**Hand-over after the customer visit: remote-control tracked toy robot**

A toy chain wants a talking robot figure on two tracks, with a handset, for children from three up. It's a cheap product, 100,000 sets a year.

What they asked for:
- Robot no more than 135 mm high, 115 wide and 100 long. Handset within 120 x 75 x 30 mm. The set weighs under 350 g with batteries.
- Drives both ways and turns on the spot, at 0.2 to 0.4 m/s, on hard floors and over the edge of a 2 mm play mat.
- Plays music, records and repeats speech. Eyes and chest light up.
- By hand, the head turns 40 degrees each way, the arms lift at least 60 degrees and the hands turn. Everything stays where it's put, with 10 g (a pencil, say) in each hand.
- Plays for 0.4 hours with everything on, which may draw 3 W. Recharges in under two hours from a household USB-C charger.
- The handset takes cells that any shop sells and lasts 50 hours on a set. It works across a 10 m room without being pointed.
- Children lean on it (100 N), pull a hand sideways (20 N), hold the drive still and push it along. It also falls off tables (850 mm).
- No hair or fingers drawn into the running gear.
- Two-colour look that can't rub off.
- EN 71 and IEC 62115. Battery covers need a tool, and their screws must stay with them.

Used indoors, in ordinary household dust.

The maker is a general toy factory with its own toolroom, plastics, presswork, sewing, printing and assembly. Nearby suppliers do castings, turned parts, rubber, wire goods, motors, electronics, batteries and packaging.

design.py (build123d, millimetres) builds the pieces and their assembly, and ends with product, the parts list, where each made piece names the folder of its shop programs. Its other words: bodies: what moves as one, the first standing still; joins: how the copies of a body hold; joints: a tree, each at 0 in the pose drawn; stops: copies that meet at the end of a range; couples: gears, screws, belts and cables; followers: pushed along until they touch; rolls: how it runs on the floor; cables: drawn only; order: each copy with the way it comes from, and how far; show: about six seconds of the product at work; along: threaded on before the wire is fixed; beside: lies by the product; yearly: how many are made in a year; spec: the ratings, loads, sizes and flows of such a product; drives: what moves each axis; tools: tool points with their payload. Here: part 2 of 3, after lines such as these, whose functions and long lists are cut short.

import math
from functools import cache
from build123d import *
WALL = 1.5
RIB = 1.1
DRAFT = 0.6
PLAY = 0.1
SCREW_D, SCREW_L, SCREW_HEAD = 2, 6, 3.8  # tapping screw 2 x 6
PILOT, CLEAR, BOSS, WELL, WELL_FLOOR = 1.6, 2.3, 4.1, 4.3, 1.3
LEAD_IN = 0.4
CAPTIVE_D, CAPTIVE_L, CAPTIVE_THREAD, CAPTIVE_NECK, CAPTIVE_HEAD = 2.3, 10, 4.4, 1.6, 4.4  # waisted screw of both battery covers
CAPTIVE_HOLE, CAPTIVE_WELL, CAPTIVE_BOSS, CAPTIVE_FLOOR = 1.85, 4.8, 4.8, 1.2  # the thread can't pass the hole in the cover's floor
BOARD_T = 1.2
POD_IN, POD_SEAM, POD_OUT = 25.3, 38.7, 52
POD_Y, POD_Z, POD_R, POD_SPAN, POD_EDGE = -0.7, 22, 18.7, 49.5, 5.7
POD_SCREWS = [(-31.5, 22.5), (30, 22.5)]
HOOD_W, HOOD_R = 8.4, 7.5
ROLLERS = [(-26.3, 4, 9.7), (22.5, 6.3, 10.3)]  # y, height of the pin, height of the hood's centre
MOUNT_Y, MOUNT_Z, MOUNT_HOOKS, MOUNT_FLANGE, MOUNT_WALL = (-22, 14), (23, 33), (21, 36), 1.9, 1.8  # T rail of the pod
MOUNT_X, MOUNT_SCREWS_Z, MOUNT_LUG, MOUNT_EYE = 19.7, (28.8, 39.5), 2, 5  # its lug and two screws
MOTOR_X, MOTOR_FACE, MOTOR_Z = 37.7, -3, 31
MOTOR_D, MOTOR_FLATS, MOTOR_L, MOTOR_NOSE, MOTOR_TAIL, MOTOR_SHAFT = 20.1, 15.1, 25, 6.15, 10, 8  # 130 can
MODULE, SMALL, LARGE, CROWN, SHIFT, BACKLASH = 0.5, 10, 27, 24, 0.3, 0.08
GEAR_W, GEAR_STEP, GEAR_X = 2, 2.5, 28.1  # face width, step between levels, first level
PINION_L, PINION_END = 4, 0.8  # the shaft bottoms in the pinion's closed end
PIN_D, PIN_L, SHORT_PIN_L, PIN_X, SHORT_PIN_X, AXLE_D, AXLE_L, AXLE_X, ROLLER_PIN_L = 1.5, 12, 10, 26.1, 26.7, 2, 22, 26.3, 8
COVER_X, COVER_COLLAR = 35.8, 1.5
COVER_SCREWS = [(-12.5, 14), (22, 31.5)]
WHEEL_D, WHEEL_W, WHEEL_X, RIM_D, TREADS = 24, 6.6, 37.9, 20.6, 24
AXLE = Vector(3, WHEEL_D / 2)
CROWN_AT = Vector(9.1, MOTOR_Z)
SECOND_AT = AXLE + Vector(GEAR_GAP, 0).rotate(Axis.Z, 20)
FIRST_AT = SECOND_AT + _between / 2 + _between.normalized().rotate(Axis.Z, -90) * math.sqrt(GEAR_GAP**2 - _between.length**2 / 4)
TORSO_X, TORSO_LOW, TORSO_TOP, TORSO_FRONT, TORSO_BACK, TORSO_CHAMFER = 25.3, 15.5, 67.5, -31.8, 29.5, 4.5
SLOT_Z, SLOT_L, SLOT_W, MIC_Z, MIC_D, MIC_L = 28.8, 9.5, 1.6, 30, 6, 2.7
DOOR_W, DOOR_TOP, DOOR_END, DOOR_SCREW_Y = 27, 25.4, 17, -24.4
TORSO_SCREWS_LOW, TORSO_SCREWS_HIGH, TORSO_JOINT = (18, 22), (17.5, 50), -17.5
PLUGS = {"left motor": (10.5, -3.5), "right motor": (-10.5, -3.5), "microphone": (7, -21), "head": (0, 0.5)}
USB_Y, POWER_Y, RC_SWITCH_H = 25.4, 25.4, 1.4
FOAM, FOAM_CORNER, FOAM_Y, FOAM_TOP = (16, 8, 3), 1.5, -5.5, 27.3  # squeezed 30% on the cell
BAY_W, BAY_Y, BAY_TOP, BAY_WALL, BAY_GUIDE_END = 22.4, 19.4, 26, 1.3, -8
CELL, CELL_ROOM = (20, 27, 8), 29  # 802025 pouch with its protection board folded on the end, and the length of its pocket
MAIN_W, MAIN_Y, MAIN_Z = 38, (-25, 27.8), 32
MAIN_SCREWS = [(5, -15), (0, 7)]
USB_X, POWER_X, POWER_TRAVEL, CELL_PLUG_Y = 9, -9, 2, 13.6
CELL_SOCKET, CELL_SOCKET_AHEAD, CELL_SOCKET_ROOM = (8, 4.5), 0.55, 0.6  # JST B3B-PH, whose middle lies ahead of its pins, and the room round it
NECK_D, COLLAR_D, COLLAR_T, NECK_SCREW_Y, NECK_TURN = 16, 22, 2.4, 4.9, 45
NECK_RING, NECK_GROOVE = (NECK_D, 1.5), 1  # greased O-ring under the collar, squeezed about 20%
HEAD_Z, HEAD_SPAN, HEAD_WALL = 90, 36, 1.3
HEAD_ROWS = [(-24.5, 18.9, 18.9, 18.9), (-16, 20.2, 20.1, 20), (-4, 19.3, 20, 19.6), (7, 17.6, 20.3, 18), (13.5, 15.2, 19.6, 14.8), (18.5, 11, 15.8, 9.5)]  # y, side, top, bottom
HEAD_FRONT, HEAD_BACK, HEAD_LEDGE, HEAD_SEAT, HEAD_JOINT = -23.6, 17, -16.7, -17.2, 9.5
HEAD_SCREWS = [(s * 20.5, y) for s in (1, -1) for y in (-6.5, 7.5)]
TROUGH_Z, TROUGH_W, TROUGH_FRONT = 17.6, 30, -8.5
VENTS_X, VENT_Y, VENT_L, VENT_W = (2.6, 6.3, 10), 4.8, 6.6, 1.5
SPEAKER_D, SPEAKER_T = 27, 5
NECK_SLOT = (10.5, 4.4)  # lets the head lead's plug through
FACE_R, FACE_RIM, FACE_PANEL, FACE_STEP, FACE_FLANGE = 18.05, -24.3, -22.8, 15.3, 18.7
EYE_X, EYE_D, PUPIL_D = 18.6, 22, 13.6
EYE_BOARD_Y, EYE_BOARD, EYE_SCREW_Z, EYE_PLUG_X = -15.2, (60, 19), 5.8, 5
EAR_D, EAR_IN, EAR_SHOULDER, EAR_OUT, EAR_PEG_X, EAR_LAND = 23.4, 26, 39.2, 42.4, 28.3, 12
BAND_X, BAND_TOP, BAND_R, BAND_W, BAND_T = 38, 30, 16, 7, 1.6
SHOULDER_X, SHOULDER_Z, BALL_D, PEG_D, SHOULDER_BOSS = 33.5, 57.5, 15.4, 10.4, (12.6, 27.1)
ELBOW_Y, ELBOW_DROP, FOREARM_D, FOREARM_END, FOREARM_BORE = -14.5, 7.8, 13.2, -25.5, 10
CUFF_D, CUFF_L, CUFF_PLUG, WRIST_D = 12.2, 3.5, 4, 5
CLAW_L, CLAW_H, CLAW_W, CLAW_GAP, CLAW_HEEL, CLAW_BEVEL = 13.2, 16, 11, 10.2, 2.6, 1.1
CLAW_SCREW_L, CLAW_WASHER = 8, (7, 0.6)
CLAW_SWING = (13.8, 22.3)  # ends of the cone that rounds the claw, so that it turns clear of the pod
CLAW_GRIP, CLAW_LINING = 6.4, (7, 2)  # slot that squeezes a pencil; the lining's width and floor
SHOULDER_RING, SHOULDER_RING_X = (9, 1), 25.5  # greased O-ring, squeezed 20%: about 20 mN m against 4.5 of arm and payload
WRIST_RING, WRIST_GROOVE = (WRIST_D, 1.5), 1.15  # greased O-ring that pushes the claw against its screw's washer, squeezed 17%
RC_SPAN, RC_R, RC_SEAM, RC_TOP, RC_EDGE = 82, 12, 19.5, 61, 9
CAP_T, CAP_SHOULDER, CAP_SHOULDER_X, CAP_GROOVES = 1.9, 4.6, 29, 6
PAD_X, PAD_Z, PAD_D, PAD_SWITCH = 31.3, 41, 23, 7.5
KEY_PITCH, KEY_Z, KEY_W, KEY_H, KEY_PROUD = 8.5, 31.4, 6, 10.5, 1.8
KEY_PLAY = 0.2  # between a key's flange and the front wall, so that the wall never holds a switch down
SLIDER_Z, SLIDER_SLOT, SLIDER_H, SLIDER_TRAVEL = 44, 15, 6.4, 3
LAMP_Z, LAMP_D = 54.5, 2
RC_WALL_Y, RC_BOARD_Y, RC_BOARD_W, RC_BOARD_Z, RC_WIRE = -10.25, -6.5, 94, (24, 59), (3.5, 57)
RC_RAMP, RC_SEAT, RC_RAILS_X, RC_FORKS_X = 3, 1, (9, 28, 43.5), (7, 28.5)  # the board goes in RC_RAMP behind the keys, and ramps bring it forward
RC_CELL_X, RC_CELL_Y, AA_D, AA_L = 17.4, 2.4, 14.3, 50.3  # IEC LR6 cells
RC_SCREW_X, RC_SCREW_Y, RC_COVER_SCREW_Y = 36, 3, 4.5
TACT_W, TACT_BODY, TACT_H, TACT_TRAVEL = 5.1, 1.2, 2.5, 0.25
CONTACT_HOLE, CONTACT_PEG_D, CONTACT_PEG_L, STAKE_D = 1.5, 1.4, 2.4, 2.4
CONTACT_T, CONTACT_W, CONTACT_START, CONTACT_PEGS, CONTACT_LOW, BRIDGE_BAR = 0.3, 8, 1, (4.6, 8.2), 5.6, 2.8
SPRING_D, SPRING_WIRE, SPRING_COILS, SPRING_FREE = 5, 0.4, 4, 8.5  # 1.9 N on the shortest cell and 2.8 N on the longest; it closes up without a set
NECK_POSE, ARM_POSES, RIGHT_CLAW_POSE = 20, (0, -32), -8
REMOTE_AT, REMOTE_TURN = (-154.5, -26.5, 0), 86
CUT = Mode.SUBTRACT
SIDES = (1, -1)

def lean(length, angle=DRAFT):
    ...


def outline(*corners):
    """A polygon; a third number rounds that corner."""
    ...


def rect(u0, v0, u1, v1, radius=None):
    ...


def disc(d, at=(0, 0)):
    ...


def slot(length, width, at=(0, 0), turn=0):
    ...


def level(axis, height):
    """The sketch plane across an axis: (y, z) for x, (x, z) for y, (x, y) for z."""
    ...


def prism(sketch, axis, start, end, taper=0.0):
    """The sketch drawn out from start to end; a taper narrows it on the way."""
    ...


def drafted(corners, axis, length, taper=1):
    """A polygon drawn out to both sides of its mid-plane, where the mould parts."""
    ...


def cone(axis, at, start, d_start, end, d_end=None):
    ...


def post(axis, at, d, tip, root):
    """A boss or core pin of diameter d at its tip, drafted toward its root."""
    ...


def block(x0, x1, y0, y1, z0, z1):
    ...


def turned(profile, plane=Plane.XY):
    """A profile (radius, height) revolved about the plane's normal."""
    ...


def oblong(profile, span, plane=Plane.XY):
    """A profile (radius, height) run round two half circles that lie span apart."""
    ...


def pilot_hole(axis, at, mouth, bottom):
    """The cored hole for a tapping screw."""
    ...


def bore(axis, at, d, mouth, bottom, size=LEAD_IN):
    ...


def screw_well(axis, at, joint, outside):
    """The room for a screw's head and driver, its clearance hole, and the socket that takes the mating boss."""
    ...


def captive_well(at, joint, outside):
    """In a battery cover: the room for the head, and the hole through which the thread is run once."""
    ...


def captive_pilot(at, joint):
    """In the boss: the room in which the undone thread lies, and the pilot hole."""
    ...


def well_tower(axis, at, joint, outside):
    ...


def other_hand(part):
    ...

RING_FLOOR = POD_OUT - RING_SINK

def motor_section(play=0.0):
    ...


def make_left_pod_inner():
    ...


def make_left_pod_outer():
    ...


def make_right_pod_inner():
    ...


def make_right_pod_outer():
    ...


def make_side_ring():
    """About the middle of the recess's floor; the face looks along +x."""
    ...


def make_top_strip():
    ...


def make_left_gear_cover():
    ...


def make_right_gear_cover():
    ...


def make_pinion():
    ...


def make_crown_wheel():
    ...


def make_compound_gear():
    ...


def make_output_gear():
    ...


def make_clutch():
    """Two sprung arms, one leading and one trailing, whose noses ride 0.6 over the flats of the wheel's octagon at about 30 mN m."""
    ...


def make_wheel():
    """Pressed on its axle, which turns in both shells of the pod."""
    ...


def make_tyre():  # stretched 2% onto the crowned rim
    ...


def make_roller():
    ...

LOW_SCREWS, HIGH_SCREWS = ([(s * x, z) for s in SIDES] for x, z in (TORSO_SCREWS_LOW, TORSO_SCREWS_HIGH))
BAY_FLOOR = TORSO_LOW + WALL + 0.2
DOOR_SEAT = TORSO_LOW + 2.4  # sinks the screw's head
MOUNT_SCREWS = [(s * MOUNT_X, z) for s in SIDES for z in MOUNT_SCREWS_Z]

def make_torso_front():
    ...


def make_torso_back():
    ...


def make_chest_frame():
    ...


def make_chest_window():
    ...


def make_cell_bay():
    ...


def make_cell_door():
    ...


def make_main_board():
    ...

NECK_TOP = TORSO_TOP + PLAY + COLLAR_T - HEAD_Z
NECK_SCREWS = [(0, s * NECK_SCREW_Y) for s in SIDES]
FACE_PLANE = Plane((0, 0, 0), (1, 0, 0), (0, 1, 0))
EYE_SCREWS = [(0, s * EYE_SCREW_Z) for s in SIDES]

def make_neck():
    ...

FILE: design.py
def head_section(y, side, high, way, past):
    """Half of the head's outline; past carries it across the seam."""
    half = HEAD_SPAN / 2
    with BuildLine() as line:
        EllipticalCenterArc((half, 0), side, high, start_angle=0, arc_size=90)
        Line((half, high), (-half, high))
        EllipticalCenterArc((-half, 0), side, high, start_angle=90, arc_size=90)
        Polyline([(-half - side, 0), *([(-half - side, -past), (half + side, -past)] if past else []), (half + side, 0)])
    return level("y", y) * Face(line.wire()).rotate(Axis.Z, 90 - 90 * way)


def trough(inset):
    """The hollow in the head's top, over the speaker."""
    spread = 0.35 * inset
    floor = TROUGH_Z - inset
    with BuildPart() as body:
        add(prism(rect(-TROUGH_W / 2 - spread - 7, TROUGH_FRONT - spread - 7, TROUGH_W / 2 + spread + 7, 40, 9), "z", floor + 4.5, floor, 57))
    return body.part


@cache
def head_skin(way, inset=0.0):
    """The top (1) or bottom (-1) half."""
    sections = []
    for k, (y, side, top, bottom) in enumerate(HEAD_ROWS):
        before, after = HEAD_ROWS[max(k - 1, 0)], HEAD_ROWS[min(k + 1, len(HEAD_ROWS) - 1)]
        wall = lambda i: inset * math.hypot(1, (after[i] - before[i]) / (after[0] - before[0]))
        sections.append(head_section(y, side - wall(1), top - wall(2) if way > 0 else bottom - wall(3), way, 3 if inset else 0))
    front, back = HEAD_LEDGE - HEAD_WALL + inset if inset else HEAD_FRONT, HEAD_BACK - inset
    with BuildPart() as skin:
        loft(sections)
        add(prism(outline((front - lean(5), -5 * way), (back + lean(5, 2), -5 * way), (back - lean(25, 2), 25 * way), (front + lean(25), 25 * way)), "x", -45, 45), mode=Mode.INTERSECT)
        if way > 0:
            add(trough(inset), mode=CUT)
    return skin.part


def ear_section(play=0.0):
    with BuildSketch() as sketch:
        Circle(EAR_D / 2 + play)
        add(outline((-BAND_W / 2 - 2.6 - play, 9), (BAND_W / 2 + 2.6 + play, 9), (BAND_W / 2 + 1.6 + play, EAR_LAND + play, 1), (-BAND_W / 2 - 1.6 - play, EAR_LAND + play, 1)))
    return sketch.sketch


def head_notches():
    """The openings for face and ears; at each side the rim stands back, and a V groove follows the seam."""
    half = HEAD_SPAN / 2
    notches = [prism(slot(HEAD_SPAN + 2 * (FACE_R + PLAY), 2 * (FACE_R + PLAY)), "y", HEAD_FRONT - 2, HEAD_LEDGE + 1)]
    for s in SIDES:
        notches.append(prism(ear_section(0.15), "x", s * EAR_IN, s * 45))
        notches.append(prism(outline((HEAD_FRONT - 1, -11.5), (HEAD_FRONT + 2, -9), (HEAD_FRONT + 2.2, 0), (HEAD_FRONT + 2, 9), (HEAD_FRONT - 1, 11.5)), "x", s * (half + 8), s * 45))
        notches.append(prism(outline((s * (half + 19.3), 0), (s * (half + 21.3), 2), (s * (half + 21.3), -2)), "y", HEAD_FRONT, -EAR_D / 2 + 2))
    return notches


def head_shell(way):
    with BuildPart() as shell:
        add(head_skin(way))
        add(head_skin(way, HEAD_WALL), mode=CUT)
        add(head_notches(), mode=CUT)
        for s in SIDES:
            # Pegs that key the ears and stops behind the face
            add(post("z", (s * EAR_PEG_X, 0), 2.4, way * (EAR_D / 2 - 1.8), way * 21) & head_skin(way, HEAD_WALL / 2))
            add(prism(rect(s * 8, HEAD_LEDGE + 1.6, s * 14, HEAD_LEDGE + 2.8), "z", way * 21, way * 16, DRAFT) & head_skin(way, HEAD_WALL / 2))
    return shell.part


@cache
def make_head_top():
    seat = TROUGH_Z - HEAD_WALL
    with BuildPart() as shell:
        add(head_shell(1))
        for at in HEAD_SCREWS:
            add(post("z", at, BOSS, HEAD_JOINT, 21) & head_skin(1, HEAD_WALL / 2))
            add(pilot_hole("z", at, HEAD_JOINT, 17.6), mode=CUT)
        add((post("z", (0, 0), SPEAKER_D + 2.5, seat - 2.5, 21) - post("z", (0, 0), SPEAKER_D + 0.3, 21, seat - 2.5)) & head_skin(1, HEAD_WALL / 2))  # speaker seat
        for x in VENTS_X:
            add([prism(slot(VENT_L, VENT_W, (s * x, VENT_Y), 90), "z", seat - 0.2, TROUGH_Z + 1) for s in SIDES], mode=CUT)
    return shell.part


@cache
def make_head_bottom():
    with BuildPart() as shell:
        add(head_shell(-1))
        for at in HEAD_SCREWS:
            add(well_tower("z", at, HEAD_JOINT, -21) & (head_skin(-1, HEAD_WALL / 2) + block(-30, 30, -12, 12, -2, 20)))
            add(screw_well("z", at, HEAD_JOINT, -21), mode=CUT)
        add(cone("z", (0, 0), NECK_TOP, NECK_D, HEAD_SEAT + 0.8, NECK_D - 0.2))  # the neck's seat
        add(cone("z", (0, 0), NECK_TOP, COLLAR_D + 0.5, NECK_TOP - 2), mode=CUT)
        add(cone("z", (0, 0), HEAD_SEAT - 0.3, NECK_D - 2.2, HEAD_SEAT + 2), mode=CUT)
        for at in NECK_SCREWS:
            add([cone("z", at, NECK_TOP, BOSS + 0.2, NECK_TOP + 1), cone("z", at, NECK_TOP, CLEAR, HEAD_SEAT)], mode=CUT)
        add([prism(slot(*NECK_SLOT), "z", NECK_TOP, HEAD_SEAT), prism(slot(*[v + 2 * LEAD_IN for v in NECK_SLOT]), "z", HEAD_SEAT - 0.3, HEAD_SEAT - 0.3 - LEAD_IN, 45)], mode=CUT)
    return shell.part


def make_face_plate():
    back, flange = FACE_PANEL + WALL, HEAD_LEDGE + 0.25
    with BuildPart() as face:
        add(oblong(outline((0, FACE_PANEL), (FACE_STEP, FACE_PANEL), (FACE_STEP + 0.2, FACE_PANEL - 0.7), (FACE_STEP + 1.1, FACE_PANEL - 0.7), (FACE_STEP + 1.3, FACE_RIM, 0.3), (FACE_R - 0.1, FACE_RIM, 0.5), (FACE_R, flange), (FACE_FLANGE, flange), (FACE_FLANGE, flange + 1.2), (FACE_R - 1.3, flange + 1.2), (FACE_R - 1.5, back), (0, back)), HEAD_SPAN, FACE_PLANE))
        for s in SIDES:
            add(turned(outline((0, FACE_PANEL + 0.5), (EYE_D / 2 + 1.9, FACE_PANEL + 0.5), (EYE_D / 2 + 1.3, FACE_PANEL - 0.9, 0.5), (0, FACE_PANEL - 0.9)), FACE_PLANE).moved(Pos(s * EYE_X, 0, 0)))
            add(cone("y", (s * EYE_X, 0), FACE_RIM - 1, EYE_D + 0.15, back), mode=CUT)
        for at in EYE_SCREWS:
            add(post("y", at, BOSS, EYE_BOARD_Y, back - 0.5))
            add(pilot_hole("y", at, EYE_BOARD_Y, back), mode=CUT)
    return face.part


def make_eye_lens():
    """About the back of the face plate; the dome looks along +z."""
    r, skirt = EYE_D / 2, FACE_PANEL + WALL - EYE_BOARD_Y
    with BuildPart() as lens:
        add(turned(outline((1.55, 3.3), (PUPIL_D / 2 + PLAY, 3.3), (PUPIL_D / 2 + PLAY, 3.9), (r - 2, 3.3, 4), (r, 2, 1), (r, 0), (r + 1, 0), (r + 1, -1.1), (r - 0.1, -1.1), (r - 0.2, skirt), (r - 1.3, skirt), (r - 1.4, 1.2), (PUPIL_D / 2, 2), (1.55, 2))))
    return lens.part


def make_pupil():
    r = PUPIL_D / 2
    with BuildPart() as pupil:
        with BuildSketch(Plane.XZ):
            with BuildLine():
                Polyline((0, 2), (0, -1.6), (1.4, -1.6), (1.5, -1.2), (1.5, 0), (r, 0), (r, 0.8))
                TangentArc((0, 2), (r, 0.8), tangent=(1, 0))
            make_face()
        revolve(axis=Axis.Z)
    return pupil.part


def ear_openings():
    """The slot for the band and the holes for the shells' pegs."""
    return [block(BAND_X - BAND_T - 0.05, BAND_X + 0.05, -BAND_W / 2 - PLAY, BAND_W / 2 + PLAY, 7, 20), cone("z", (EAR_PEG_X, 0), 7, 2.6, 20), cone("z", (EAR_PEG_X, 0), -7, 2.6, -20)]


def make_ear_cup():
    r = EAR_D / 2
    with BuildPart() as ear:
        add(prism(ear_section(), "x", EAR_IN, EAR_OUT, 0.9))
        add(turned(outline((0, EAR_IN), (r + 3, EAR_IN), (r + 3, EAR_SHOULDER - 0.6), (r - 0.2, EAR_SHOULDER), (7.2, EAR_OUT - 1.1), (6.3, EAR_OUT - 1.1), (6.3, EAR_OUT - 1.6), (5.6, EAR_OUT - 1.6), (5.5, EAR_OUT - 0.01, 0.5), (2.1, EAR_OUT - 0.01, 0.3), (2, EAR_OUT - 1.6), (0, EAR_OUT - 1.6)), Plane.YZ), mode=Mode.INTERSECT)
        add(turned(outline((0, EAR_IN), (r - 1.4, EAR_IN), (r - 1.6, EAR_SHOULDER - 0.6), (7.6, EAR_OUT - 2.8), (0, EAR_OUT - 2.8)), Plane.YZ), mode=CUT)
        add(ear_openings(), mode=CUT)
    return ear.part


def make_headband():
    inner, tip = BAND_X - BAND_T, EAR_LAND - 4  # the tenon in the ear cup
    half = [(BAND_X, BAND_TOP, BAND_R), (BAND_X, tip + 0.6), (BAND_X - 0.3, tip), (inner + 0.3, tip), (inner, tip + 0.6), (inner, EAR_LAND), (inner - 2.6, EAR_LAND), (inner - 2.6, EAR_LAND + 1.2), (inner, EAR_LAND + 1.2), (inner, BAND_TOP - BAND_T, BAND_R - BAND_T)]
    with BuildPart() as band:
        add(drafted(half + [(-c[0], *c[1:]) for c in reversed(half)], "y", BAND_W))
    return band.part


def make_eye_board():
    with BuildPart() as board:
        with BuildSketch():
            RectangleRounded(*EYE_BOARD, 4)
            with Locations(EYE_SCREWS):
                Circle(1.1, mode=CUT)
        extrude(amount=BOARD_T)
    return board.part


# Arms, about the middle of the shoulder ball

@cache
def make_left_arm():
    r, elbow = BALL_D / 2, Vector(0, ELBOW_Y, -ELBOW_DROP)
    collar, flange = SHOULDER_BOSS[1] + PLAY - SHOULDER_X, TORSO_X - WALL - 0.15 - SHOULDER_X
    forearm = Plane(elbow, (1, 0, 0), (0, -1, 0))
    reach, groove = ELBOW_Y - FOREARM_END, SHOULDER_RING_X - SHOULDER_X
    with BuildPart() as arm:
        add(Rot(0, 90, 0) * Solid.make_sphere(r))
        add(turned(outline((0, flange - 1.3), (PEG_D / 2 + 0.7, flange - 1.3), (PEG_D / 2 + 0.7, flange, 0.3), (PEG_D / 2, flange), (PEG_D / 2, collar), (PEG_D / 2 + 0.75, collar), (PEG_D / 2 + 0.8, 0), (4.7, 0), (4.6, r - 0.7, 0.4), (3.2, r - 0.7), (3.1, r + 0.2, 0.4), (0, r + 0.2)), Plane.YZ))
        add(turned(outline((0, 5), (4.4, 5), (3.4, r + 1, 3), (5, elbow.length - 2.5), (0, elbow.length - 2.5)), Plane((0, 0, 0), (1, 0, 0), elbow)))
        add(turned(outline((0, -6), (FOREARM_D / 2, -6, 5.9), (FOREARM_D / 2 - 0.15, reach, 0.4), (0, reach)), forearm))
        add(turned(rect(SHOULDER_RING[0] / 2, groove - 0.7, r, groove + 0.7), Plane.YZ), mode=CUT)  # for the friction ring
        add(arm_cores(), mode=CUT)
    return arm.part


def arm_cores():
    """The hollows of the ball and the forearm."""
    reach = ELBOW_Y - FOREARM_END
    ball = turned(outline((0, -13), (3.6, -13), (3.4, 5.2, 1.5), (0, 5.2)), Plane.YZ)
    forearm = turned(outline((0, -4.4), (FOREARM_BORE / 2 - 0.15, -4.4, 4.3), (FOREARM_BORE / 2, reach), (0, reach)), Plane((0, ELBOW_Y, -ELBOW_DROP), (1, 0, 0), (0, -1, 0)))
    return [ball, forearm + post("y", (0, -4.4), 2.4, -4.4, ELBOW_Y)]


def make_right_arm():
    return other_hand(make_left_arm())


def make_cuff():
    """About the forearm's end; the claw lies along +z."""
    plug, seat = FOREARM_BORE / 2 - 0.04, WRIST_D / 2 + WRIST_RING[1] + 0.35
    with BuildPart() as cuff:
        add(turned(outline((WRIST_D / 2, -CUFF_PLUG), (plug - 0.4, -CUFF_PLUG), (plug - 0.05, -CUFF_PLUG + 0.5), (plug, 0), (CUFF_D / 2, 0), (CUFF_D / 2 - 0.1, CUFF_L, 0.5), (seat, CUFF_L), (seat, CUFF_L - WRIST_GROOVE), (WRIST_D / 2, CUFF_L - WRIST_GROOVE, 0.3))))
    return cuff.part


CLAW_STEM = CUFF_L + CUFF_PLUG + PLAY + 0.02


def claw_pilot():
    return pilot_hole("z", (0, 0), -CLAW_STEM, CLAW_SCREW_L - CLAW_STEM + 0.6)


def make_claw():
    """About the back of the claw; the jaws point along +z and open along y."""
    half, gap, peg = CLAW_H / 2, CLAW_GAP / 2, WRIST_D / 2 - PLAY
    throat = gap + 0.7
    jaw = [(half, 0, 4.5), (half, CLAW_L * 0.6, 8), (gap + 1.9, CLAW_L, 0.7), (gap, CLAW_L, 0.5), (throat, CLAW_L * 0.65, 3), (throat, CLAW_HEEL, 5)]
    with BuildPart() as claw:
        add(drafted(jaw + [(-c[0], *c[1:]) for c in reversed(jaw)], "x", CLAW_W))
        add(prism(rect(-CLAW_W / 2 - 0.01, -3, CLAW_W / 2 + 0.01, CLAW_L + 0.01, 2.8), "y", -10, 10), mode=Mode.INTERSECT)
        add(cone("z", (0, 0), -1, CLAW_SWING[0], CLAW_L + 1, CLAW_SWING[1]), mode=Mode.INTERSECT)
        for s in SIDES:
            add(cone("x", (0, CLAW_HEEL + throat - 0.5), s * (CLAW_W / 2 + 0.1), 2 * (throat + CLAW_BEVEL - 0.4), s * (CLAW_W / 2 - CLAW_BEVEL - 0.6), 2 * throat - 2), mode=CUT)
        # A round journal; its screw, put in from behind the cuff, seats on the journal's end
        add(turned(outline((0, 1), (peg + 0.4, 1), (peg + 0.4, 0), (peg, -0.4), (peg, 0.3 - CLAW_STEM), (peg - 0.3, -CLAW_STEM), (0, -CLAW_STEM))))
        add(claw_pilot(), mode=CUT)
    return claw.part


def make_claw_lining():
    """About the back of the claw, whose throat it fills round a pencil's slot."""
    (width, floor), grip, throat = CLAW_LINING, CLAW_GRIP / 2, CLAW_GAP / 2 + 0.7
    top, bend = CLAW_L - 1.2, CLAW_L * 0.65
    mouth = throat - 0.7 * (top - bend) / (CLAW_L - bend)
    with BuildPart() as lining:
        add(prism(outline((-mouth, top), (-throat, bend, 3), (-throat, CLAW_HEEL, 5), (throat, CLAW_HEEL, 5), (throat, bend, 3), (mouth, top)), "x", -width / 2, width / 2))
        add(prism(slot(2 * CLAW_L, CLAW_GRIP, (0, CLAW_HEEL + floor + CLAW_L), 90), "x", -width, width), mode=CUT)
        add(prism(outline((-grip, top - 1), (grip, top - 1), (grip + 1, top + 0.1), (-grip - 1, top + 0.1)), "x", -width, width), mode=CUT)  # leads the pencil in
    return lining.part


# Remote, standing on z = 0 with its keys toward -y

RC_LOW_R = RC_R - lean(RC_TOP - RC_SEAM)
RC_FLOOR = RC_SEAM + WALL
KEYS_X = [(k - 1.5) * KEY_PITCH for k in range(4)]
RC_SCREWS = [(s * RC_SCREW_X, RC_SCREW_Y) for s in SIDES]
RC_JOINT, RC_COVER_JOINT = RC_TOP - 6, 9
KEY_BACK = RC_BOARD_Y - TACT_H
RC_BOARD_BACK = RC_BOARD_Y + BOARD_T
RC_COVER_SCREW = (0, RC_COVER_SCREW_Y)
CONTACT_END = RC_CELL_X + CONTACT_W / 2
CONTACT_FACES = (CONTACT_LOW + CONTACT_T, RC_TOP - CONTACT_T)
SPRING_L = CONTACT_FACES[1] - CONTACT_FACES[0] - AA_L


@cache
def remote_skin(inset=0.0):
    return oblong(outline((0, RC_SEAM + inset), (RC_LOW_R - inset + lean(inset), RC_SEAM + inset), (RC_R - inset, RC_TOP), (0, RC_TOP)), RC_SPAN)


def remote_openings():
    """The holes for pads, keys, slider and lamp; those for pads and slider have a bevel."""
    holes = [disc(PAD_D + 0.5, (s * PAD_X, PAD_Z)) for s in SIDES] + [slot(KEY_H + 0.4, KEY_W + 0.4, (x, KEY_Z), 90) for x in KEYS_X] + [slot(SLIDER_SLOT, SLIDER_H + 0.4, (0, SLIDER_Z)), disc(LAMP_D, (0, LAMP_Z))]
    bevels = [cone("y", (s * PAD_X, PAD_Z), -RC_R + 0.7, PAD_D + 0.5, -RC_R - 0.5, PAD_D + 4) for s in SIDES] + [prism(slot(SLIDER_SLOT + 3, SLIDER_H + 3.4, (0, SLIDER_Z)), "y", -RC_R - 0.4, -RC_R + 0.7, 54)]
    return [prism(hole, "y", -RC_R - 1, RC_WALL_Y + 0.25) for hole in holes] + bevels


def behind_cells(low, high):
    return [block(s * (RC_CELL_X - 6), s * (RC_CELL_X + 6), 0, RC_R, low, high) for s in SIDES]


@cache
def make_remote_body():
    back, ledge, edge = RC_BOARD_BACK, RC_BOARD_Z[0], RC_BOARD_W / 2 + 0.05
    upright = lambda sketch, top: prism(sketch, "z", RC_FLOOR - 0.5, top, DRAFT) & remote_skin(WALL / 2)
    rib = lambda x0, y0, x1, y1, top: upright(rect(x0, y0, x1, y1), top)
    ramp = prism(outline((back - 1, ledge + RC_SEAT), (back, ledge + RC_SEAT), (back + RC_RAMP + 0.2, ledge + RC_SEAT + RC_RAMP), (back + RC_RAMP + 0.2, RC_TOP), (back - 1, RC_TOP)), "x", -60, 60)
    funnel = prism(outline((-edge, ledge + 6), (edge, ledge + 6), (edge + 1, ledge + 11), (-edge - 1, ledge + 11)), "y", RC_BOARD_Y - 0.3, 0)
    with BuildPart() as body:
        add(remote_skin())
        add(remote_skin(WALL), mode=CUT)
        for s in SIDES:  # ramped rails behind the board, guides at its ends and ledges under it
            for x, half, top in zip(RC_RAILS_X, (0.85, 0.65, 0.65), (LAMP_Z, ledge + 7, ledge + 7)):
                add(rib(s * x - half, back, s * x + half, RC_R, top) - ramp)
            corner = [(edge - 1.5, -RC_R), (edge - 1.5, RC_BOARD_Y), (edge, RC_BOARD_Y), (edge, back + RC_RAMP), (edge + 1.3, back + RC_RAMP), (edge + 1.3, back - 0.3), (53, back - 0.3), (53, -RC_R)]
            add(upright(outline(*[(s * x, y) for x, y in corner]), ledge + 9) - funnel)
            add(rib(s * 21, -RC_R, s * 22.2, back, ledge))
        for x in (-PAD_X - PAD_D / 2 - 1.3, -PAD_X + PAD_D / 2 + 1.3):  # rests for the pads' trunnions
            add(rib(x - 0.8, -RC_R, x + 0.8, RC_WALL_Y + 1.5, PAD_Z - 1.6))
        for s in SIDES:
            add(rib(PAD_X + s * 1.55, -RC_R, PAD_X + s * 2.75, RC_WALL_Y + 1.5, PAD_Z - PAD_D / 2 - 0.5))
        add(rib(-0.7, -RC_R, 0.7, RC_WALL_Y + 0.9, KEY_Z - KEY_H / 2 - 1.5))
        for at in RC_SCREWS:
            add(well_tower("z", at, RC_JOINT, RC_FLOOR - 0.5))
            add(screw_well("z", at, RC_JOINT, RC_SEAM - 1), mode=CUT)
        lip = RC_LOW_R - WALL - PLAY  # for the cover, open behind the cells and at the cover's key
        add(oblong(outline((lip - 1.2, RC_SEAM), (lip, RC_SEAM), (lip - 0.15, RC_SEAM - 2, 0.4), (lip - 1.1, RC_SEAM - 2)), RC_SPAN) - [*behind_cells(0, RC_FLOOR), block(-1, 1, 0, RC_R, 0, RC_FLOOR)])
        add(post("z", RC_COVER_SCREW, CAPTIVE_BOSS, RC_COVER_JOINT, RC_SEAM))
        add(captive_pilot(RC_COVER_SCREW, RC_COVER_JOINT), mode=CUT)
        add([cone("z", (s * RC_CELL_X, RC_CELL_Y), RC_SEAM - 3, AA_D + 0.5, RC_FLOOR + 0.01) for s in SIDES], mode=CUT)
        add(remote_openings(), mode=CUT)
    return body.part


def contact_peg(x, root, way, staked):
    """A peg through a contact, as moulded or with its end staked to a head."""
    at, neck = (x, RC_CELL_Y), root + way * CONTACT_T
    if not staked:
        return cone("z", at, root, CONTACT_PEG_D, root + way * CONTACT_PEG_L)
    return cone("z", at, root, CONTACT_PEG_D, neck) + cone("z", at, neck, STAKE_D, neck + way * (CONTACT_PEG_L - CONTACT_T) * (CONTACT_PEG_D / STAKE_D) ** 2)


def board_fork(x):
    """It grips the board's top edge; the long prong's ramp brings the board forward."""
    front, back, top = RC_BOARD_Y - PLAY, RC_BOARD_BACK, RC_BOARD_Z[1]
    section = outline((front - 1.3, RC_TOP), (front - 1.3, top - 1.4), (front - 0.5, top - 1.4), (front, top - 0.8), (front, top + 0.3), (back, top + 0.3), (back, top - 2), (back + 2, top - 5), (back + 2.9, top - 5), (back + 3, RC_TOP))
    return prism(section, "x", x - 1, x + 1) & prism(rect(x - 0.65, -RC_R, x + 0.65, 0), "z", RC_TOP, top - 6, DRAFT)


def cap_pocket(side, grow=0.0):  # cores the cap's shoulder
    r, near = RC_R - WALL - 1.5 + grow, side * (CAP_SHOULDER_X + 2 - grow)
    far = side * (RC_SPAN / 2 + r)
    return prism(outline((near, -r, 1), (far, -r, r - 0.3), (far, r, r - 0.3), (near, r, 1)), "z", RC_TOP, RC_TOP + CAP_SHOULDER - 2 + grow, 2)


def make_remote_cap(staked=True):
    r, top, high = RC_R - 0.7, RC_TOP + CAP_T, RC_TOP + CAP_SHOULDER
    with BuildPart() as shoulders:
        add(oblong(outline((0, RC_TOP), (r + 0.3, RC_TOP), (r - 0.3, high, 2), (0, high)), RC_SPAN))
        add(prism(outline((-CAP_SHOULDER_X + 2, RC_TOP), (CAP_SHOULDER_X - 2, RC_TOP), (CAP_SHOULDER_X + 2, high + 1), (-CAP_SHOULDER_X - 2, high + 1)), "y", -15, 15), mode=CUT)
    with BuildPart() as cap:
        add(oblong(outline((0, RC_TOP), (r, RC_TOP), (r - 0.2, top, 1), (0, top)), RC_SPAN))
        add(shoulders.part)
        lip = RC_R - WALL - PLAY
        add(oblong(outline((lip - 1.2, RC_TOP), (lip, RC_TOP), (lip - 0.15, RC_TOP - 1.5, 0.4), (lip - 1.1, RC_TOP - 1.5)), RC_SPAN) - behind_cells(0, RC_TOP))
        for s in SIDES:
            add(cap_pocket(s), mode=CUT)
            add(cone("z", (s * RC_SPAN / 2, 0), high, 13, high - 0.8, 10.5), mode=CUT)
            add([board_fork(s * x) for x in RC_FORKS_X])
            add([contact_peg(s * x, RC_TOP, -1, staked) for x in CONTACT_PEGS])
            add(prism(rect(s * (RC_CELL_X + AA_D / 2 + 0.25), RC_CELL_Y - 3, s * (RC_CELL_X + AA_D / 2 + 1.5), RC_CELL_Y + 3), "z", RC_TOP, RC_TOP - 8, DRAFT))  # guides the cell
        for at in RC_SCREWS:
            add(post("z", at, BOSS, RC_JOINT, high - 1.5))
            add(pilot_hole("z", at, RC_JOINT, high - 2.2), mode=CUT)
        for k in range(4):
            add(prism(slot(9, 1.3, ((k - 1.5) * CAP_GROOVES, 0), 90), "z", top, top - 0.6), mode=CUT)
    return cap.part


@cache
def cover_skin(inset=0.0):
    return oblong(outline((0, inset), (RC_LOW_R - lean(RC_SEAM) - inset, inset, RC_EDGE - inset), (RC_LOW_R - inset, RC_SEAM), (0, RC_SEAM)), RC_SPAN)


def make_remote_cover(staked=True):
    room, peg_x = cover_skin(WALL / 2), CONTACT_PEGS[1]
    rib = lambda x0, y0, x1, y1, top: prism(rect(x0, y0, x1, y1), "z", 0, top, DRAFT) & room
    with BuildPart() as cover:
        add(cover_skin())
        add(cover_skin(WALL), mode=CUT)
        add(post("z", RC_COVER_SCREW, CAPTIVE_WELL + 2 * RIB, RC_COVER_JOINT + 1, 0) & room)
        add([*captive_well(RC_COVER_SCREW, RC_COVER_JOINT, -1), bore("z", RC_COVER_SCREW, CAPTIVE_BOSS + 0.25, RC_COVER_JOINT + 1, RC_COVER_JOINT)], mode=CUT)
        add(rib(-0.7, RC_LOW_R - WALL - 1.5, 0.7, RC_R, RC_SEAM - 0.2))  # key: turned round, the cover stands on the body's lip
        for s in SIDES:  # ribs that back the bridge contact under the cells
            add(rib(s * peg_x, RC_CELL_Y - 0.65, s * CONTACT_END, RC_CELL_Y + 0.65, CONTACT_LOW))
            add(rib(s * RC_CELL_X - 0.65, RC_CELL_Y - CONTACT_W / 2, s * RC_CELL_X + 0.65, RC_CELL_Y + CONTACT_W / 2, CONTACT_LOW))
            add(post("z", (s * peg_x, RC_CELL_Y), 2.6, CONTACT_LOW, 1))
            add(contact_peg(s * peg_x, CONTACT_LOW, 1, staked))
    return cover.part

def make_pad():
    """About the inside of the front wall; the face looks along +z and rocks about x."""
    r, top, pivot = PAD_D / 2, RC_R + RC_WALL_Y + KEY_PROUD, RC_WALL_Y - RC_BOARD_Y + 0.03
    with BuildPart() as pad:
        add(turned(outline((0, top - WALL), (r - 1.4, top - WALL), (r - 1.3, -1), (r, -1), (r - 0.1, top, 0.9), (r - 2.5, top), (0, top - 0.3))))
        for s in SIDES:
            add(prism(outline((s * (r - 1), -1.7), (s * (r + 1.9), -1.7), (s * (r + 1.9), -0.8), (s * r, -0.15), (s * (r - 1), -0.15)), "y", -1.5, 1.5))  # trunnions
            add(turned(outline((0, pivot), (1.1, pivot, 0.9), (1.2, top - 1), (0, top - 1))).moved(Pos(s * 5.5, 0, 0)))
            add(post("z", (0, s * PAD_SWITCH), 2.4, RC_WALL_Y - KEY_BACK, top - 1))
            add(prism(slot(3.2, 1, (0, s * (r - 3.2)), 90), "z", top + 1, top - 0.5), mode=CUT)
    return pad.part


def make_key():
    top, back, flange = RC_R + RC_WALL_Y + KEY_PROUD, RC_WALL_Y - KEY_BACK, -0.12 - KEY_PLAY
    with BuildPart() as key:
        add(oblong(outline((0, back), (KEY_W / 2 + 0.7, back), (KEY_W / 2 + 0.7, flange), (KEY_W / 2, flange), (KEY_W / 2 - 0.1, top, 1), (0, top)), KEY_H - KEY_W, Plane.XY.rotated((0, 0, 90))))
        add(prism(slot(KEY_H - 2.6, KEY_W - 2.6, turn=90), "z", back, top - 1.3, DRAFT), mode=CUT)
        add(prism(rect(-KEY_W / 2 + 0.5, -0.65, KEY_W / 2 - 0.5, 0.65), "z", top - 1, back, DRAFT))
    return key.part


def slider_pocket(grow=0.0):  # for the lever's end
    return block(-0.85 - grow, 0.85 + grow, -2.2 - grow, 2.2 + grow, -1.1, -0.1 + grow)


def make_slider():
    top, long = RC_R + RC_WALL_Y + 1.4, SLIDER_SLOT - SLIDER_TRAVEL - 0.6
    with BuildPart() as slider:
        add(oblong(outline((0, -0.1), (SLIDER_H / 2, -0.1), (SLIDER_H / 2 - 0.1, top, 0.8), (0, top)), long - SLIDER_H))
        add(prism(rect(-long / 2 - 3.6, -SLIDER_H / 2 - 0.9, long / 2 + 3.6, SLIDER_H / 2 + 0.9, 1.5), "z", -0.1, -1.1))
        for s in SIDES:
            add(prism(outline((s * 0.85, -1), (s * 2, -1), (s * 2, -2.2), (s * 1.45, -2.2), (s * 0.85, -1.4)), "y", -2.2, 2.2))  # funnelled fork over the switch's lever
            add(cone("z", (s * 3.5, 0), -1.1, 2.8, top - 1.4, 2.7), mode=CUT)
        add(slider_pocket(), mode=CUT)
        with GridLocations(1.1, 0, 7, 1):
            add(cone("y", (0, top), -SLIDER_H, 0.6, SLIDER_H), mode=CUT)
    return slider.part


def contact_outline(bridge):
    """Corners of a contact plate, about the line through both cells; the bridge passes round the cover's screw."""
    half, r = CONTACT_W / 2, 1
    if not bridge:
        return [(CONTACT_START, -half, r), (CONTACT_END, -half, r), (CONTACT_END, half, r), (CONTACT_START, half, r)]
    bar, gap = RC_COVER_SCREW_Y - RC_CELL_Y - CAPTIVE_WELL / 2 - RIB - 0.5, CAPTIVE_WELL / 2 + RIB + 0.6
    side = [(CONTACT_END, bar - BRIDGE_BAR, r), (CONTACT_END, half, r), (gap, half, r), (gap, bar, r)]
    return side + [(-x, y, r) for x, y, r in reversed(side)]


def contact_holes(bridge):
    return [s * CONTACT_PEGS[1] for s in SIDES] if bridge else CONTACT_PEGS


def contact_plate(bridge):
    with BuildPart() as plate:
        extrude(outline(*contact_outline(bridge)), CONTACT_T)
        add([cone("z", (x, 0), -1, CONTACT_HOLE, 1) for x in contact_holes(bridge)], mode=CUT)
    return plate.part


def make_bridge_contact():
    return contact_plate(bridge=True)


def make_cell_contact():
    return contact_plate(bridge=False)


def make_cell_spring():  # at each cell's minus end
    with BuildPart() as spring:
        Cylinder(SPRING_D / 2, SPRING_L, align=(Align.CENTER, Align.CENTER, Align.MIN))
        Hole(SPRING_D / 2 - SPRING_WIRE)
    return spring.part


def make_remote_board():
    with BuildPart() as board:
        add(prism(rect(-RC_BOARD_W / 2, RC_BOARD_Z[0], RC_BOARD_W / 2, RC_BOARD_Z[1], 1.5), "z", 0, BOARD_T))
    return board.part


def make_cell_pad():  # foam
    with BuildPart() as pad:
        with BuildSketch():
            RectangleRounded(*FOAM[:2], FOAM_CORNER)
        extrude(amount=FOAM[2])
    return pad.part


# Bought parts

def cross_recess(floor):
    return [block(-1, 1, -0.22, 0.22, floor, 3), block(-0.22, 0.22, -1, 1, floor, 3)]


def make_screw():
    with BuildPart() as screw:
        add(turned(outline((0, -SCREW_L), (0.2, -SCREW_L), (SCREW_D / 2, 1.6 - SCREW_L), (SCREW_D / 2, 0), (SCREW_HEAD / 2, 0), (SCREW_HEAD / 2, 0.96), (1.3, 1.66), (0, 1.66))))
        add(cross_recess(0.8), mode=CUT)
    return screw.part


def make_captive_screw():
    r, neck, head, start = CAPTIVE_D / 2, CAPTIVE_NECK / 2, CAPTIVE_HEAD / 2, CAPTIVE_THREAD - CAPTIVE_L
    with BuildPart() as screw:
        add(turned(outline((0, -CAPTIVE_L), (neck, -CAPTIVE_L), (r, 0.6 - CAPTIVE_L), (r, start), (neck, start), (neck, 0), (head, 0), (head, 1.1), (1.45, 1.9), (0, 1.9))))
        add(cross_recess(0.9), mode=CUT)
    return screw.part


def make_claw_screw():
    (washer, thick), head = CLAW_WASHER, SCREW_HEAD / 2
    with BuildPart() as screw:
        add(turned(outline((0, -CLAW_SCREW_L), (0.2, -CLAW_SCREW_L), (SCREW_D / 2, 1.6 - CLAW_SCREW_L), (SCREW_D / 2, 0), (washer / 2, 0), (washer / 2, thick), (head, thick), (head, 1.3), (1.3, 2), (0, 2))))
        add(cross_recess(1), mode=CUT)
    return screw.part


def make_pin(d, length):
    with BuildPart() as pin:
        Cylinder(d / 2, length, align=(Align.CENTER, Align.CENTER, Align.MIN))
        chamfer(pin.edges().filter_by(GeomType.CIRCLE), d / 10)
    return pin.part


def make_o_ring(bore, cord):
    with BuildPart() as ring:
        Torus((bore + cord) / 2, cord / 2)
    return ring.part


def make_motor_can():
    with BuildPart() as can:
        extrude(motor_section(), -MOTOR_L)
        add([cone("z", (0, 0), 0, MOTOR_NOSE, 1.7), cone("z", (0, 0), -MOTOR_L, MOTOR_TAIL, -MOTOR_L - 2.3)])
        add([block(s * 2.2, s * 3.8, MOTOR_FLATS / 2, MOTOR_FLATS / 2 + 1.2, 1.8 - MOTOR_L, 2.2 - MOTOR_L) for s in SIDES])
        Hole(AXLE_D / 2 + 0.03)
    return can.part


def make_motor_rotor():
    with BuildPart() as rotor:
        add(cone("z", (0, 0), -MOTOR_L - 1.8, AXLE_D, MOTOR_SHAFT))
    return rotor.part


def make_speaker():
    r = SPEAKER_D / 2
    with BuildPart() as speaker:
        add(turned(outline((0, -0.8), (r - 1.5, -0.8), (r - 1.5, 0), (r, 0), (r, -2), (7, -3), (7, -SPEAKER_T), (0, -SPEAKER_T))))
    return speaker.part


def make_microphone():
    with BuildPart() as microphone:
        add(cone("z", (0, 0), 0, MIC_D, MIC_L))
    return microphone.part


def make_lithium_cell():
    with BuildPart() as cell:
        Box(*CELL, align=(Align.CENTER, Align.MIN, Align.MIN))
        fillet(cell.edges().filter_by(Axis.Y), 1.5)
    return cell.part


def make_aa_cell():
    with BuildPart() as cell:
        add(turned(outline((0, 0), (AA_D / 2, 0, 0.5), (AA_D / 2, AA_L - 1.2, 0.5), (2.55, AA_L - 1.2), (2.55, AA_L), (0, AA_L))))
    return cell.part


def make_usb_socket():  # USB-C receptacle
    with BuildPart() as socket:
        add(prism(slot(8.94, 3.2, (0, 1.6)), "y", -3.4, 3.4))
        add(block(-3.5, 3.5, -3.4, 1.5, 0, 1))
        add(prism(slot(8.34, 2.56, (0, 1.6)), "y", -2.8, 3.4), mode=CUT)
        add(block(-3.35, 3.35, -2.8, 1.9, 1.25, 1.95))
    return socket.part


def make_plug(ways, pitch=1.5, deep=3.5, high=5.5):
    """A keyed JST socket and the plug in it, as one piece"""
    half = (ways + 1) * pitch / 2
    with BuildPart() as plug:
        add(block(-half, half, -deep / 2, deep / 2, 0, high - 1))
        add(block(-half + 0.3, half - 0.3, -deep / 2 + 0.4, deep / 2 - 0.6, 0, high))
        add(block(-0.5, 0.5, 0, deep / 2, 0, high))
    return plug.part


def make_power_switch():
    with BuildPart() as switch:
        add(block(-4.3, 4.3, -2.2, 2.2, 0, 4.4))
        add(block(-1 - POWER_TRAVEL / 2, 1 + POWER_TRAVEL / 2, -1, 2.2, 1.15, 3.25), mode=CUT)
    return switch.part


def make_power_lever():
    with BuildPart() as lever:
        add(block(-1, 1, -0.95, 6.2, 1.2, 3.2))
    return lever.part


def make_remote_switch():
    with BuildPart() as switch:
        add(block(-4.2, 4.2, -1.7, 1.7, 0, RC_SWITCH_H))
        add(block(-0.75 - SLIDER_TRAVEL / 2, 0.75 + SLIDER_TRAVEL / 2, -0.8, 0.8, 0.4, RC_SWITCH_H), mode=CUT)
    return switch.part


def make_remote_lever():
    with BuildPart() as lever:
        add(block(-0.75, 0.75, -0.75, 0.75, 0.45, 3.4))
    return lever.part


def make_tact_switch():
    with BuildPart() as switch:
        add(block(-TACT_W / 2, TACT_W / 2, -TACT_W / 2, TACT_W / 2, 0, TACT_BODY))
        add(cone("z", (0, 0), 0.3, 1.9, TACT_BODY), mode=CUT)
    return switch.part


def make_tact_plunger():
    with BuildPart() as plunger:
        add(cone("z", (0, 0), 0.3 + TACT_TRAVEL, 1.8, TACT_H))
    return plunger.part


# Places

def facing(at, way, x_dir=None):
    """A place whose z points along way."""
    return Location(Plane(origin=at, x_dir=x_dir, z_dir=way))


def on_pin(side, at, x, phase=0):
    """A gear's place in the pod on that side, turned so that a tooth points at phase degrees from +y."""
    return facing((side * x, at.X, at.Y), (side, 0, 0), Vector(0, 1, 0).rotate(Axis.X, phase))


def meshed(phase, at, mate):
    """The phase of a small gear at mate that meshes with a large one at at."""
    line = math.degrees(math.atan2((mate - at).Y, (mate - at).X))
    return line + 180 + (line - phase) * LARGE / SMALL + 180 / SMALL


SECOND_PHASE = meshed(0, AXLE, SECOND_AT)
FIRST_PHASE = meshed(SECOND_PHASE, SECOND_AT, FIRST_AT)
CROWN_PHASE = meshed(FIRST_PHASE, FIRST_AT, CROWN_AT)
PINION_PHASE = CROWN_PHASE * CROWN / SMALL + 180 / SMALL

HEAD = Pos(0, 0, HEAD_Z) * Rot(0, 0, NECK_POSE)
ARMS = [Pos(s * SHOULDER_X, 0, SHOULDER_Z) * Rot(pose, 0, 0) for s, pose in zip(SIDES, ARM_POSES)]
CUFFS = [arm * facing((0, FOREARM_END, -ELBOW_DROP), (0, -1, 0), (1, 0, 0)) for arm in ARMS]
CLAWS = [place * Pos(0, 0, CUFF_L + PLAY) * Rot(0, 0, turn) for place, turn in zip(CUFFS, (0, RIGHT_CLAW_POSE))]
MOTORS = [facing((s * MOTOR_X, MOTOR_FACE, MOTOR_Z), (0, 1, 0), (1, 0, 0)) for s in SIDES]
EYES = [HEAD * facing((s * EYE_X, FACE_PANEL + WALL, 0), (0, -1, 0)) for s in SIDES]
MAIN_TOP = MAIN_Z + BOARD_T
CELL_Y = (CELL_ROOM - CELL[1]) / 2 - BAY_Y
EYE_PLUGS = [HEAD * facing((s * EYE_PLUG_X, EYE_BOARD_Y + BOARD_T, 0), (0, 1, 0), (0, 0, -1)) for s in SIDES]  # the head's lead, the speaker's; pin 1 is at the top
REMOTE = Pos(REMOTE_AT) * Rot(0, 0, REMOTE_TURN)
TACTS = [(x, KEY_Z) for x in KEYS_X] + [(-PAD_X, PAD_Z + s * PAD_SWITCH) for s in SIDES] + [(PAD_X + s * PAD_SWITCH, PAD_Z) for s in SIDES]


def on_remote(x, y, z):
    return REMOTE * facing((x, y, z), (0, -1, 0), (1, 0, 0))


if __name__ == "__main__":
    screw, captive_screw, claw_screw = make_screw(), make_captive_screw(), make_claw_screw()
    gear_pin, short_pin, axle, roller_pin = make_pin(PIN_D, PIN_L), make_pin(PIN_D, SHORT_PIN_L), make_pin(AXLE_D, AXLE_L), make_pin(PIN_D, ROLLER_PIN_L)
    ring, strip, can, rotor, pinion = make_side_ring(), make_top_strip(), make_motor_can(), make_motor_rotor(), make_pinion()
    crown, compound, output, clutch = make_crown_wheel(), make_compound_gear(), make_output_gear(), make_clutch()
    wheel, tyre, roller, lens, pupil, ear = make_wheel(), make_tyre(), make_roller(), make_eye_lens(), make_pupil(), make_ear_cup()
    cuff, claw, lining, pad, key, tact, plunger = make_cuff(), make_claw(), make_claw_lining(), make_pad(), make_key(), make_tact_switch(), make_tact_plunger()
    plug, head_plug, contact, spring, aa, foam = make_plug(2), make_plug(4), make_cell_contact(), make_cell_spring(), make_aa_cell(), make_cell_pad()
    shoulder_ring, wrist_ring = make_o_ring(*SHOULDER_RING), make_o_ring(*WRIST_RING)
    assembly = Compound(children=[
        Pos() * make_torso_front(),  # Torso front-1
        Pos() * make_torso_back(),  # Torso back-1
        Pos() * make_chest_frame(),  # Chest frame-1
        Pos() * make_chest_window(),  # Chest window-1
        Pos() * make_cell_bay(),  # Cell bay-1
        Pos() * make_cell_door(),  # Cell door-1
        Pos(0, CELL_Y, BAY_FLOOR) * make_lithium_cell(),  # Lithium cell-1
        Pos(0, FOAM_Y, FOAM_TOP - FOAM[2]) * foam,  # Cell pad-1
        Pos(0, 0, MAIN_Z) * make_main_board(),  # Main board-1
        Pos(USB_X, USB_Y, MAIN_TOP) * make_usb_socket(),  # USB socket-1
        Pos(POWER_X, POWER_Y, MAIN_TOP) * make_power_switch(),  # Power switch-1
        Pos(POWER_X - POWER_TRAVEL / 2, POWER_Y, MAIN_TOP) * make_power_lever(),  # Power lever-1
        *[Pos(*PLUGS[name], MAIN_TOP) * plug for name in ("left motor", "right motor", "microphone")],  # Two-way plug
        Pos(*PLUGS["head"], MAIN_TOP) * head_plug,  # Head plug-1
        Pos(0, CELL_PLUG_Y - CELL_SOCKET_AHEAD, MAIN_Z) * Rot(0, 180, 0) * make_plug(3, 2, CELL_SOCKET[1], 8),  # Cell plug-1
        facing((0, TORSO_FRONT + WALL, MIC_Z), (0, 1, 0)) * make_microphone(),  # Microphone-1
        *[facing((x, TORSO_JOINT + WELL_FLOOR, z), (0, 1, 0)) * screw for x, z in LOW_SCREWS + HIGH_SCREWS],  # Torso screw
        *[Pos(x, y, MAIN_TOP) * screw for x, y in MAIN_SCREWS],  # Board screw
        facing((0, DOOR_SCREW_Y, DOOR_SEAT), (0, 0, -1)) * captive_screw,  # Door screw-1
        *[facing((x, MOUNT_Y[0] + MOUNT_LUG, z), (0, 1, 0)) * screw for x, z in MOUNT_SCREWS],  # Mount screw
        Pos() * make_left_pod_inner(),  # Left pod inner-1
        Pos() * make_left_pod_outer(),  # Left pod outer-1
        Pos() * make_right_pod_inner(),  # Right pod inner-1
        Pos() * make_right_pod_outer(),  # Right pod outer-1
        Pos() * make_left_gear_cover(),  # Left gear cover-1
        Pos() * make_right_gear_cover(),  # Right gear cover-1
        *[Pos(s * RING_FLOOR, POD_Y, POD_Z) * Rot(0, 0, 90 - 90 * s) * ring for s in SIDES],  # Side ring
        *[Pos((s - 1) * POD_SEAM, 0, 0) * strip for s in SIDES],  # Top strip
        *[place * can for place in MOTORS],  # Motor can
        *[place * rotor for place in MOTORS],  # Motor rotor
        *[place * Pos(0, 0, MOTOR_SHAFT - PINION_L) * Rot(0, 0, 90 + 90 * s - s * PINION_PHASE) * pinion for s, place in zip(SIDES, MOTORS)],  # Pinion
        *[on_pin(s, CROWN_AT, GEAR_X, CROWN_PHASE) * crown for s in SIDES],  # Crown wheel
        *[on_pin(s, *place) * compound for s in SIDES for place in ((FIRST_AT, GEAR_X, FIRST_PHASE), (SECOND_AT, GEAR_X + GEAR_STEP, SECOND_PHASE))],  # Compound gear
        *[on_pin(s, AXLE, GEAR_X + 2 * GEAR_STEP) * output for s in SIDES],  # Output gear
        *[on_pin(s, AXLE, WHEEL_X) * clutch for s in SIDES],  # Clutch
        *[on_pin(s, AXLE, WHEEL_X) * wheel for s in SIDES],  # Wheel
        *[on_pin(s, AXLE, WHEEL_X) * tyre for s in SIDES],  # Tyre
        *[on_pin(s, at, PIN_X) * gear_pin for s in SIDES for at in (CROWN_AT, FIRST_AT)],  # Gear pin
        *[on_pin(s, SECOND_AT, SHORT_PIN_X) * short_pin for s in SIDES],  # Short gear pin
        *[on_pin(s, AXLE, AXLE_X) * axle for s in SIDES],  # Axle
        *[on_pin(s, Vector(y, z), POD_SEAM) * roller for s in SIDES for y, z, _ in ROLLERS],  # Roller
        *[on_pin(s, Vector(y, z), POD_SEAM - HOOD_W / 2 - 0.05) * roller_pin for s in SIDES for y, z, _ in ROLLERS],  # Roller pin
        *[facing((s * (COVER_X + WALL), y, z), (s, 0, 0)) * screw for s in SIDES for y, z in COVER_SCREWS],  # Cover screw
        *[facing((s * (POD_SEAM - 1 - WELL_FLOOR), y, z), (-s, 0, 0)) * screw for s in SIDES for y, z in POD_SCREWS],  # Pod screw
        HEAD * make_neck(),  # Neck-1
        HEAD * make_head_bottom(),  # Head bottom-1
        Pos(0, 0, TORSO_TOP + (PLAY + NECK_GROOVE) / 2) * make_o_ring(*NECK_RING),  # Neck ring-1
        HEAD * make_head_top(),  # Head top-1
        HEAD * make_face_plate(),  # Face plate-1
        *[place * lens for place in EYES],  # Eye lens
        *[place * Pos(0, 0, 3.3) * pupil for place in EYES],  # Pupil
        HEAD * Location(level("y", EYE_BOARD_Y + BOARD_T)) * make_eye_board(),  # Eye board-1
        EYE_PLUGS[0] * head_plug,  # Head plug-2
        EYE_PLUGS[1] * plug,  # Two-way plug-4
        *[HEAD * Rot(0, 0, turn) * ear for turn in (0, 180)],  # Ear cup
        HEAD * make_headband(),  # Headband-1
        HEAD * Pos(0, 0, TROUGH_Z - HEAD_WALL) * make_speaker(),  # Speaker-1
        *[HEAD * facing((x, EYE_BOARD_Y + BOARD_T, z), (0, 1, 0)) * screw for x, z in EYE_SCREWS],  # Eye screw
        *[HEAD * Pos(x, y, HEAD_SEAT - 0.3) * screw for x, y in NECK_SCREWS],  # Neck screw
        *[HEAD * facing((x, y, HEAD_JOINT - WELL_FLOOR), (0, 0, -1)) * screw for x, y in HEAD_SCREWS],  # Head screw
        ARMS[0] * make_left_arm(),  # Left arm-1
        ARMS[1] * make_right_arm(),  # Right arm-1
        *[facing((s * SHOULDER_RING_X, 0, SHOULDER_Z), (s, 0, 0)) * shoulder_ring for s in SIDES],  # Shoulder ring
        *[place * cuff for place in CUFFS],  # Cuff
        *[place * Pos(0, 0, CUFF_L + (PLAY - WRIST_GROOVE) / 2) * wrist_ring for place in CUFFS],  # Wrist ring
        *[place * claw for place in CLAWS],  # Claw
        *[place * lining for place in CLAWS],  # Claw lining
        *[place * facing((0, 0, CUFF_L + PLAY - CLAW_STEM), (0, 0, -1)) * claw_screw for place in CUFFS],  # Claw screw
        REMOTE * make_remote_body(),  # Remote body-1
        REMOTE * make_remote_cap(),  # Remote cap-1
        REMOTE * make_remote_cover(),  # Remote cover-1
        *[on_remote(x, RC_WALL_Y, PAD_Z) * Rot(0, 0, turn) * pad for x, turn in ((-PAD_X, 0), (PAD_X, 90))],  # Pad
        *[on_remote(x, RC_WALL_Y, KEY_Z) * key for x in KEYS_X],  # Key
        on_remote(-SLIDER_TRAVEL / 2, RC_WALL_Y, SLIDER_Z) * make_slider(),  # Slider-1
        on_remote(0, RC_BOARD_Y + BOARD_T, 0) * make_remote_board(),  # Remote board-1
        *[on_remote(x, RC_BOARD_Y, z) * tact for x, z in TACTS],  # Tact switch
        *[on_remote(x, RC_BOARD_Y, z) * plunger for x, z in TACTS],  # Tact plunger
        on_remote(0, RC_BOARD_Y, SLIDER_Z) * make_remote_switch(),  # Remote switch-1
        on_remote(-SLIDER_TRAVEL / 2, RC_BOARD_Y, SLIDER_Z) * make_remote_lever(),  # Remote lever-1
        REMOTE * Pos(0, RC_CELL_Y, CONTACT_LOW) * make_bridge_contact(),  # Bridge contact-1
        *[REMOTE * facing((0, RC_CELL_Y, RC_TOP), (0, 0, -1), (s, 0, 0)) * contact for s in SIDES],  # Cell contact
        *[REMOTE * facing((s * RC_CELL_X, RC_CELL_Y, z), (0, 0, s)) * spring for s, z in zip(SIDES, CONTACT_FACES)],  # Cell spring
        *[REMOTE * facing((s * RC_CELL_X, RC_CELL_Y, z + s * SPRING_L), (0, 0, s)) * aa for s, z in zip(SIDES, CONTACT_FACES)],  # AA cell
        *[REMOTE * facing((x, y, RC_JOINT - WELL_FLOOR), (0, 0, -1)) * screw for x, y in RC_SCREWS],  # Remote screw
        REMOTE * facing((*RC_COVER_SCREW, RC_COVER_JOINT - CAPTIVE_FLOOR), (0, 0, -1)) * captive_screw,  # Door screw-2
    ])


# The product

def xyz(place, *point):
    return list((place * Pos(*point)).position)


def way_of(place, *way):
    return list((place * Pos(*way)).position - place.position)


def copies(name, *numbers):
    return [f"{name}-{n}" for n in numbers]


def put(names, way, travel=30):
    return {"put": [names] if isinstance(names, str) else names, "from": list(way), "travel": travel}


def group(name, first, *steps):
    return {"group": name, "steps": [{"put": [first] if isinstance(first, str) else first}, *steps]}


def hinge(name, at, axis, on="frame", **more):
    return {"name": name, "type": "hinge", "on": on, "moves": name, "at": list(at), "axis": list(axis), **more}


def slide(name, at, axis, travel, on="frame", start=0, **more):
    return {**hinge(name, at, axis, on, **more), "type": "slide", "range": [start, travel]}


def lead(colour, *points, d=0.8):
    """A wire through (body, place, point, direction); 0.8 across is 28 AWG, 1.1 is 26 AWG."""
    return {"d": d, "finish": f"{colour} plastic", "through": [[body, xyz(place, *at), way_of(place, *way)] for body, place, at, way in points]}


GREEN, BLACK, MILKY, NATURAL = "#35e6bd plastic", "#2c2c30 plastic", "#d3dde0 plastic", "#f2f0e6 plastic"
MADE = {
    ("ABS", GREEN): ["Torso front", "Torso back", "Cell bay", "Cell door", "Left pod inner", "Left pod outer", "Right pod inner", "Right pod outer", "Head top", "Head bottom", "Left arm", "Right arm", "Cuff", "Remote body"],
    ("ABS", BLACK): ["Chest frame", "Side ring", "Top strip", "Left gear cover", "Right gear cover", "Wheel", "Neck", "Face plate", "Ear cup", "Headband", "Claw", "Remote cap", "Remote cover", "Pad", "Key", "Slider"],
    ("ABS", "#0c0c0e plastic"): ["Pupil"],
    ("PS", MILKY): ["Chest window", "Eye lens"],
    ("acetal (POM)", NATURAL): ["Pinion", "Crown wheel", "Compound gear", "Output gear", "Clutch"],
    ("acetal (POM)", GREEN): ["Roller"],
    ("TPE", "black rubber"): ["Tyre", "Claw lining"],
    ("foam", "black foam"): ["Cell pad"],
    ("steel DC01", "nickel"): ["Bridge contact", "Cell contact"],
    ("spring steel", "nickel"): ["Cell spring"],
    ("FR4", "green plastic"): ["Main board", "Eye board", "Remote board"],
}
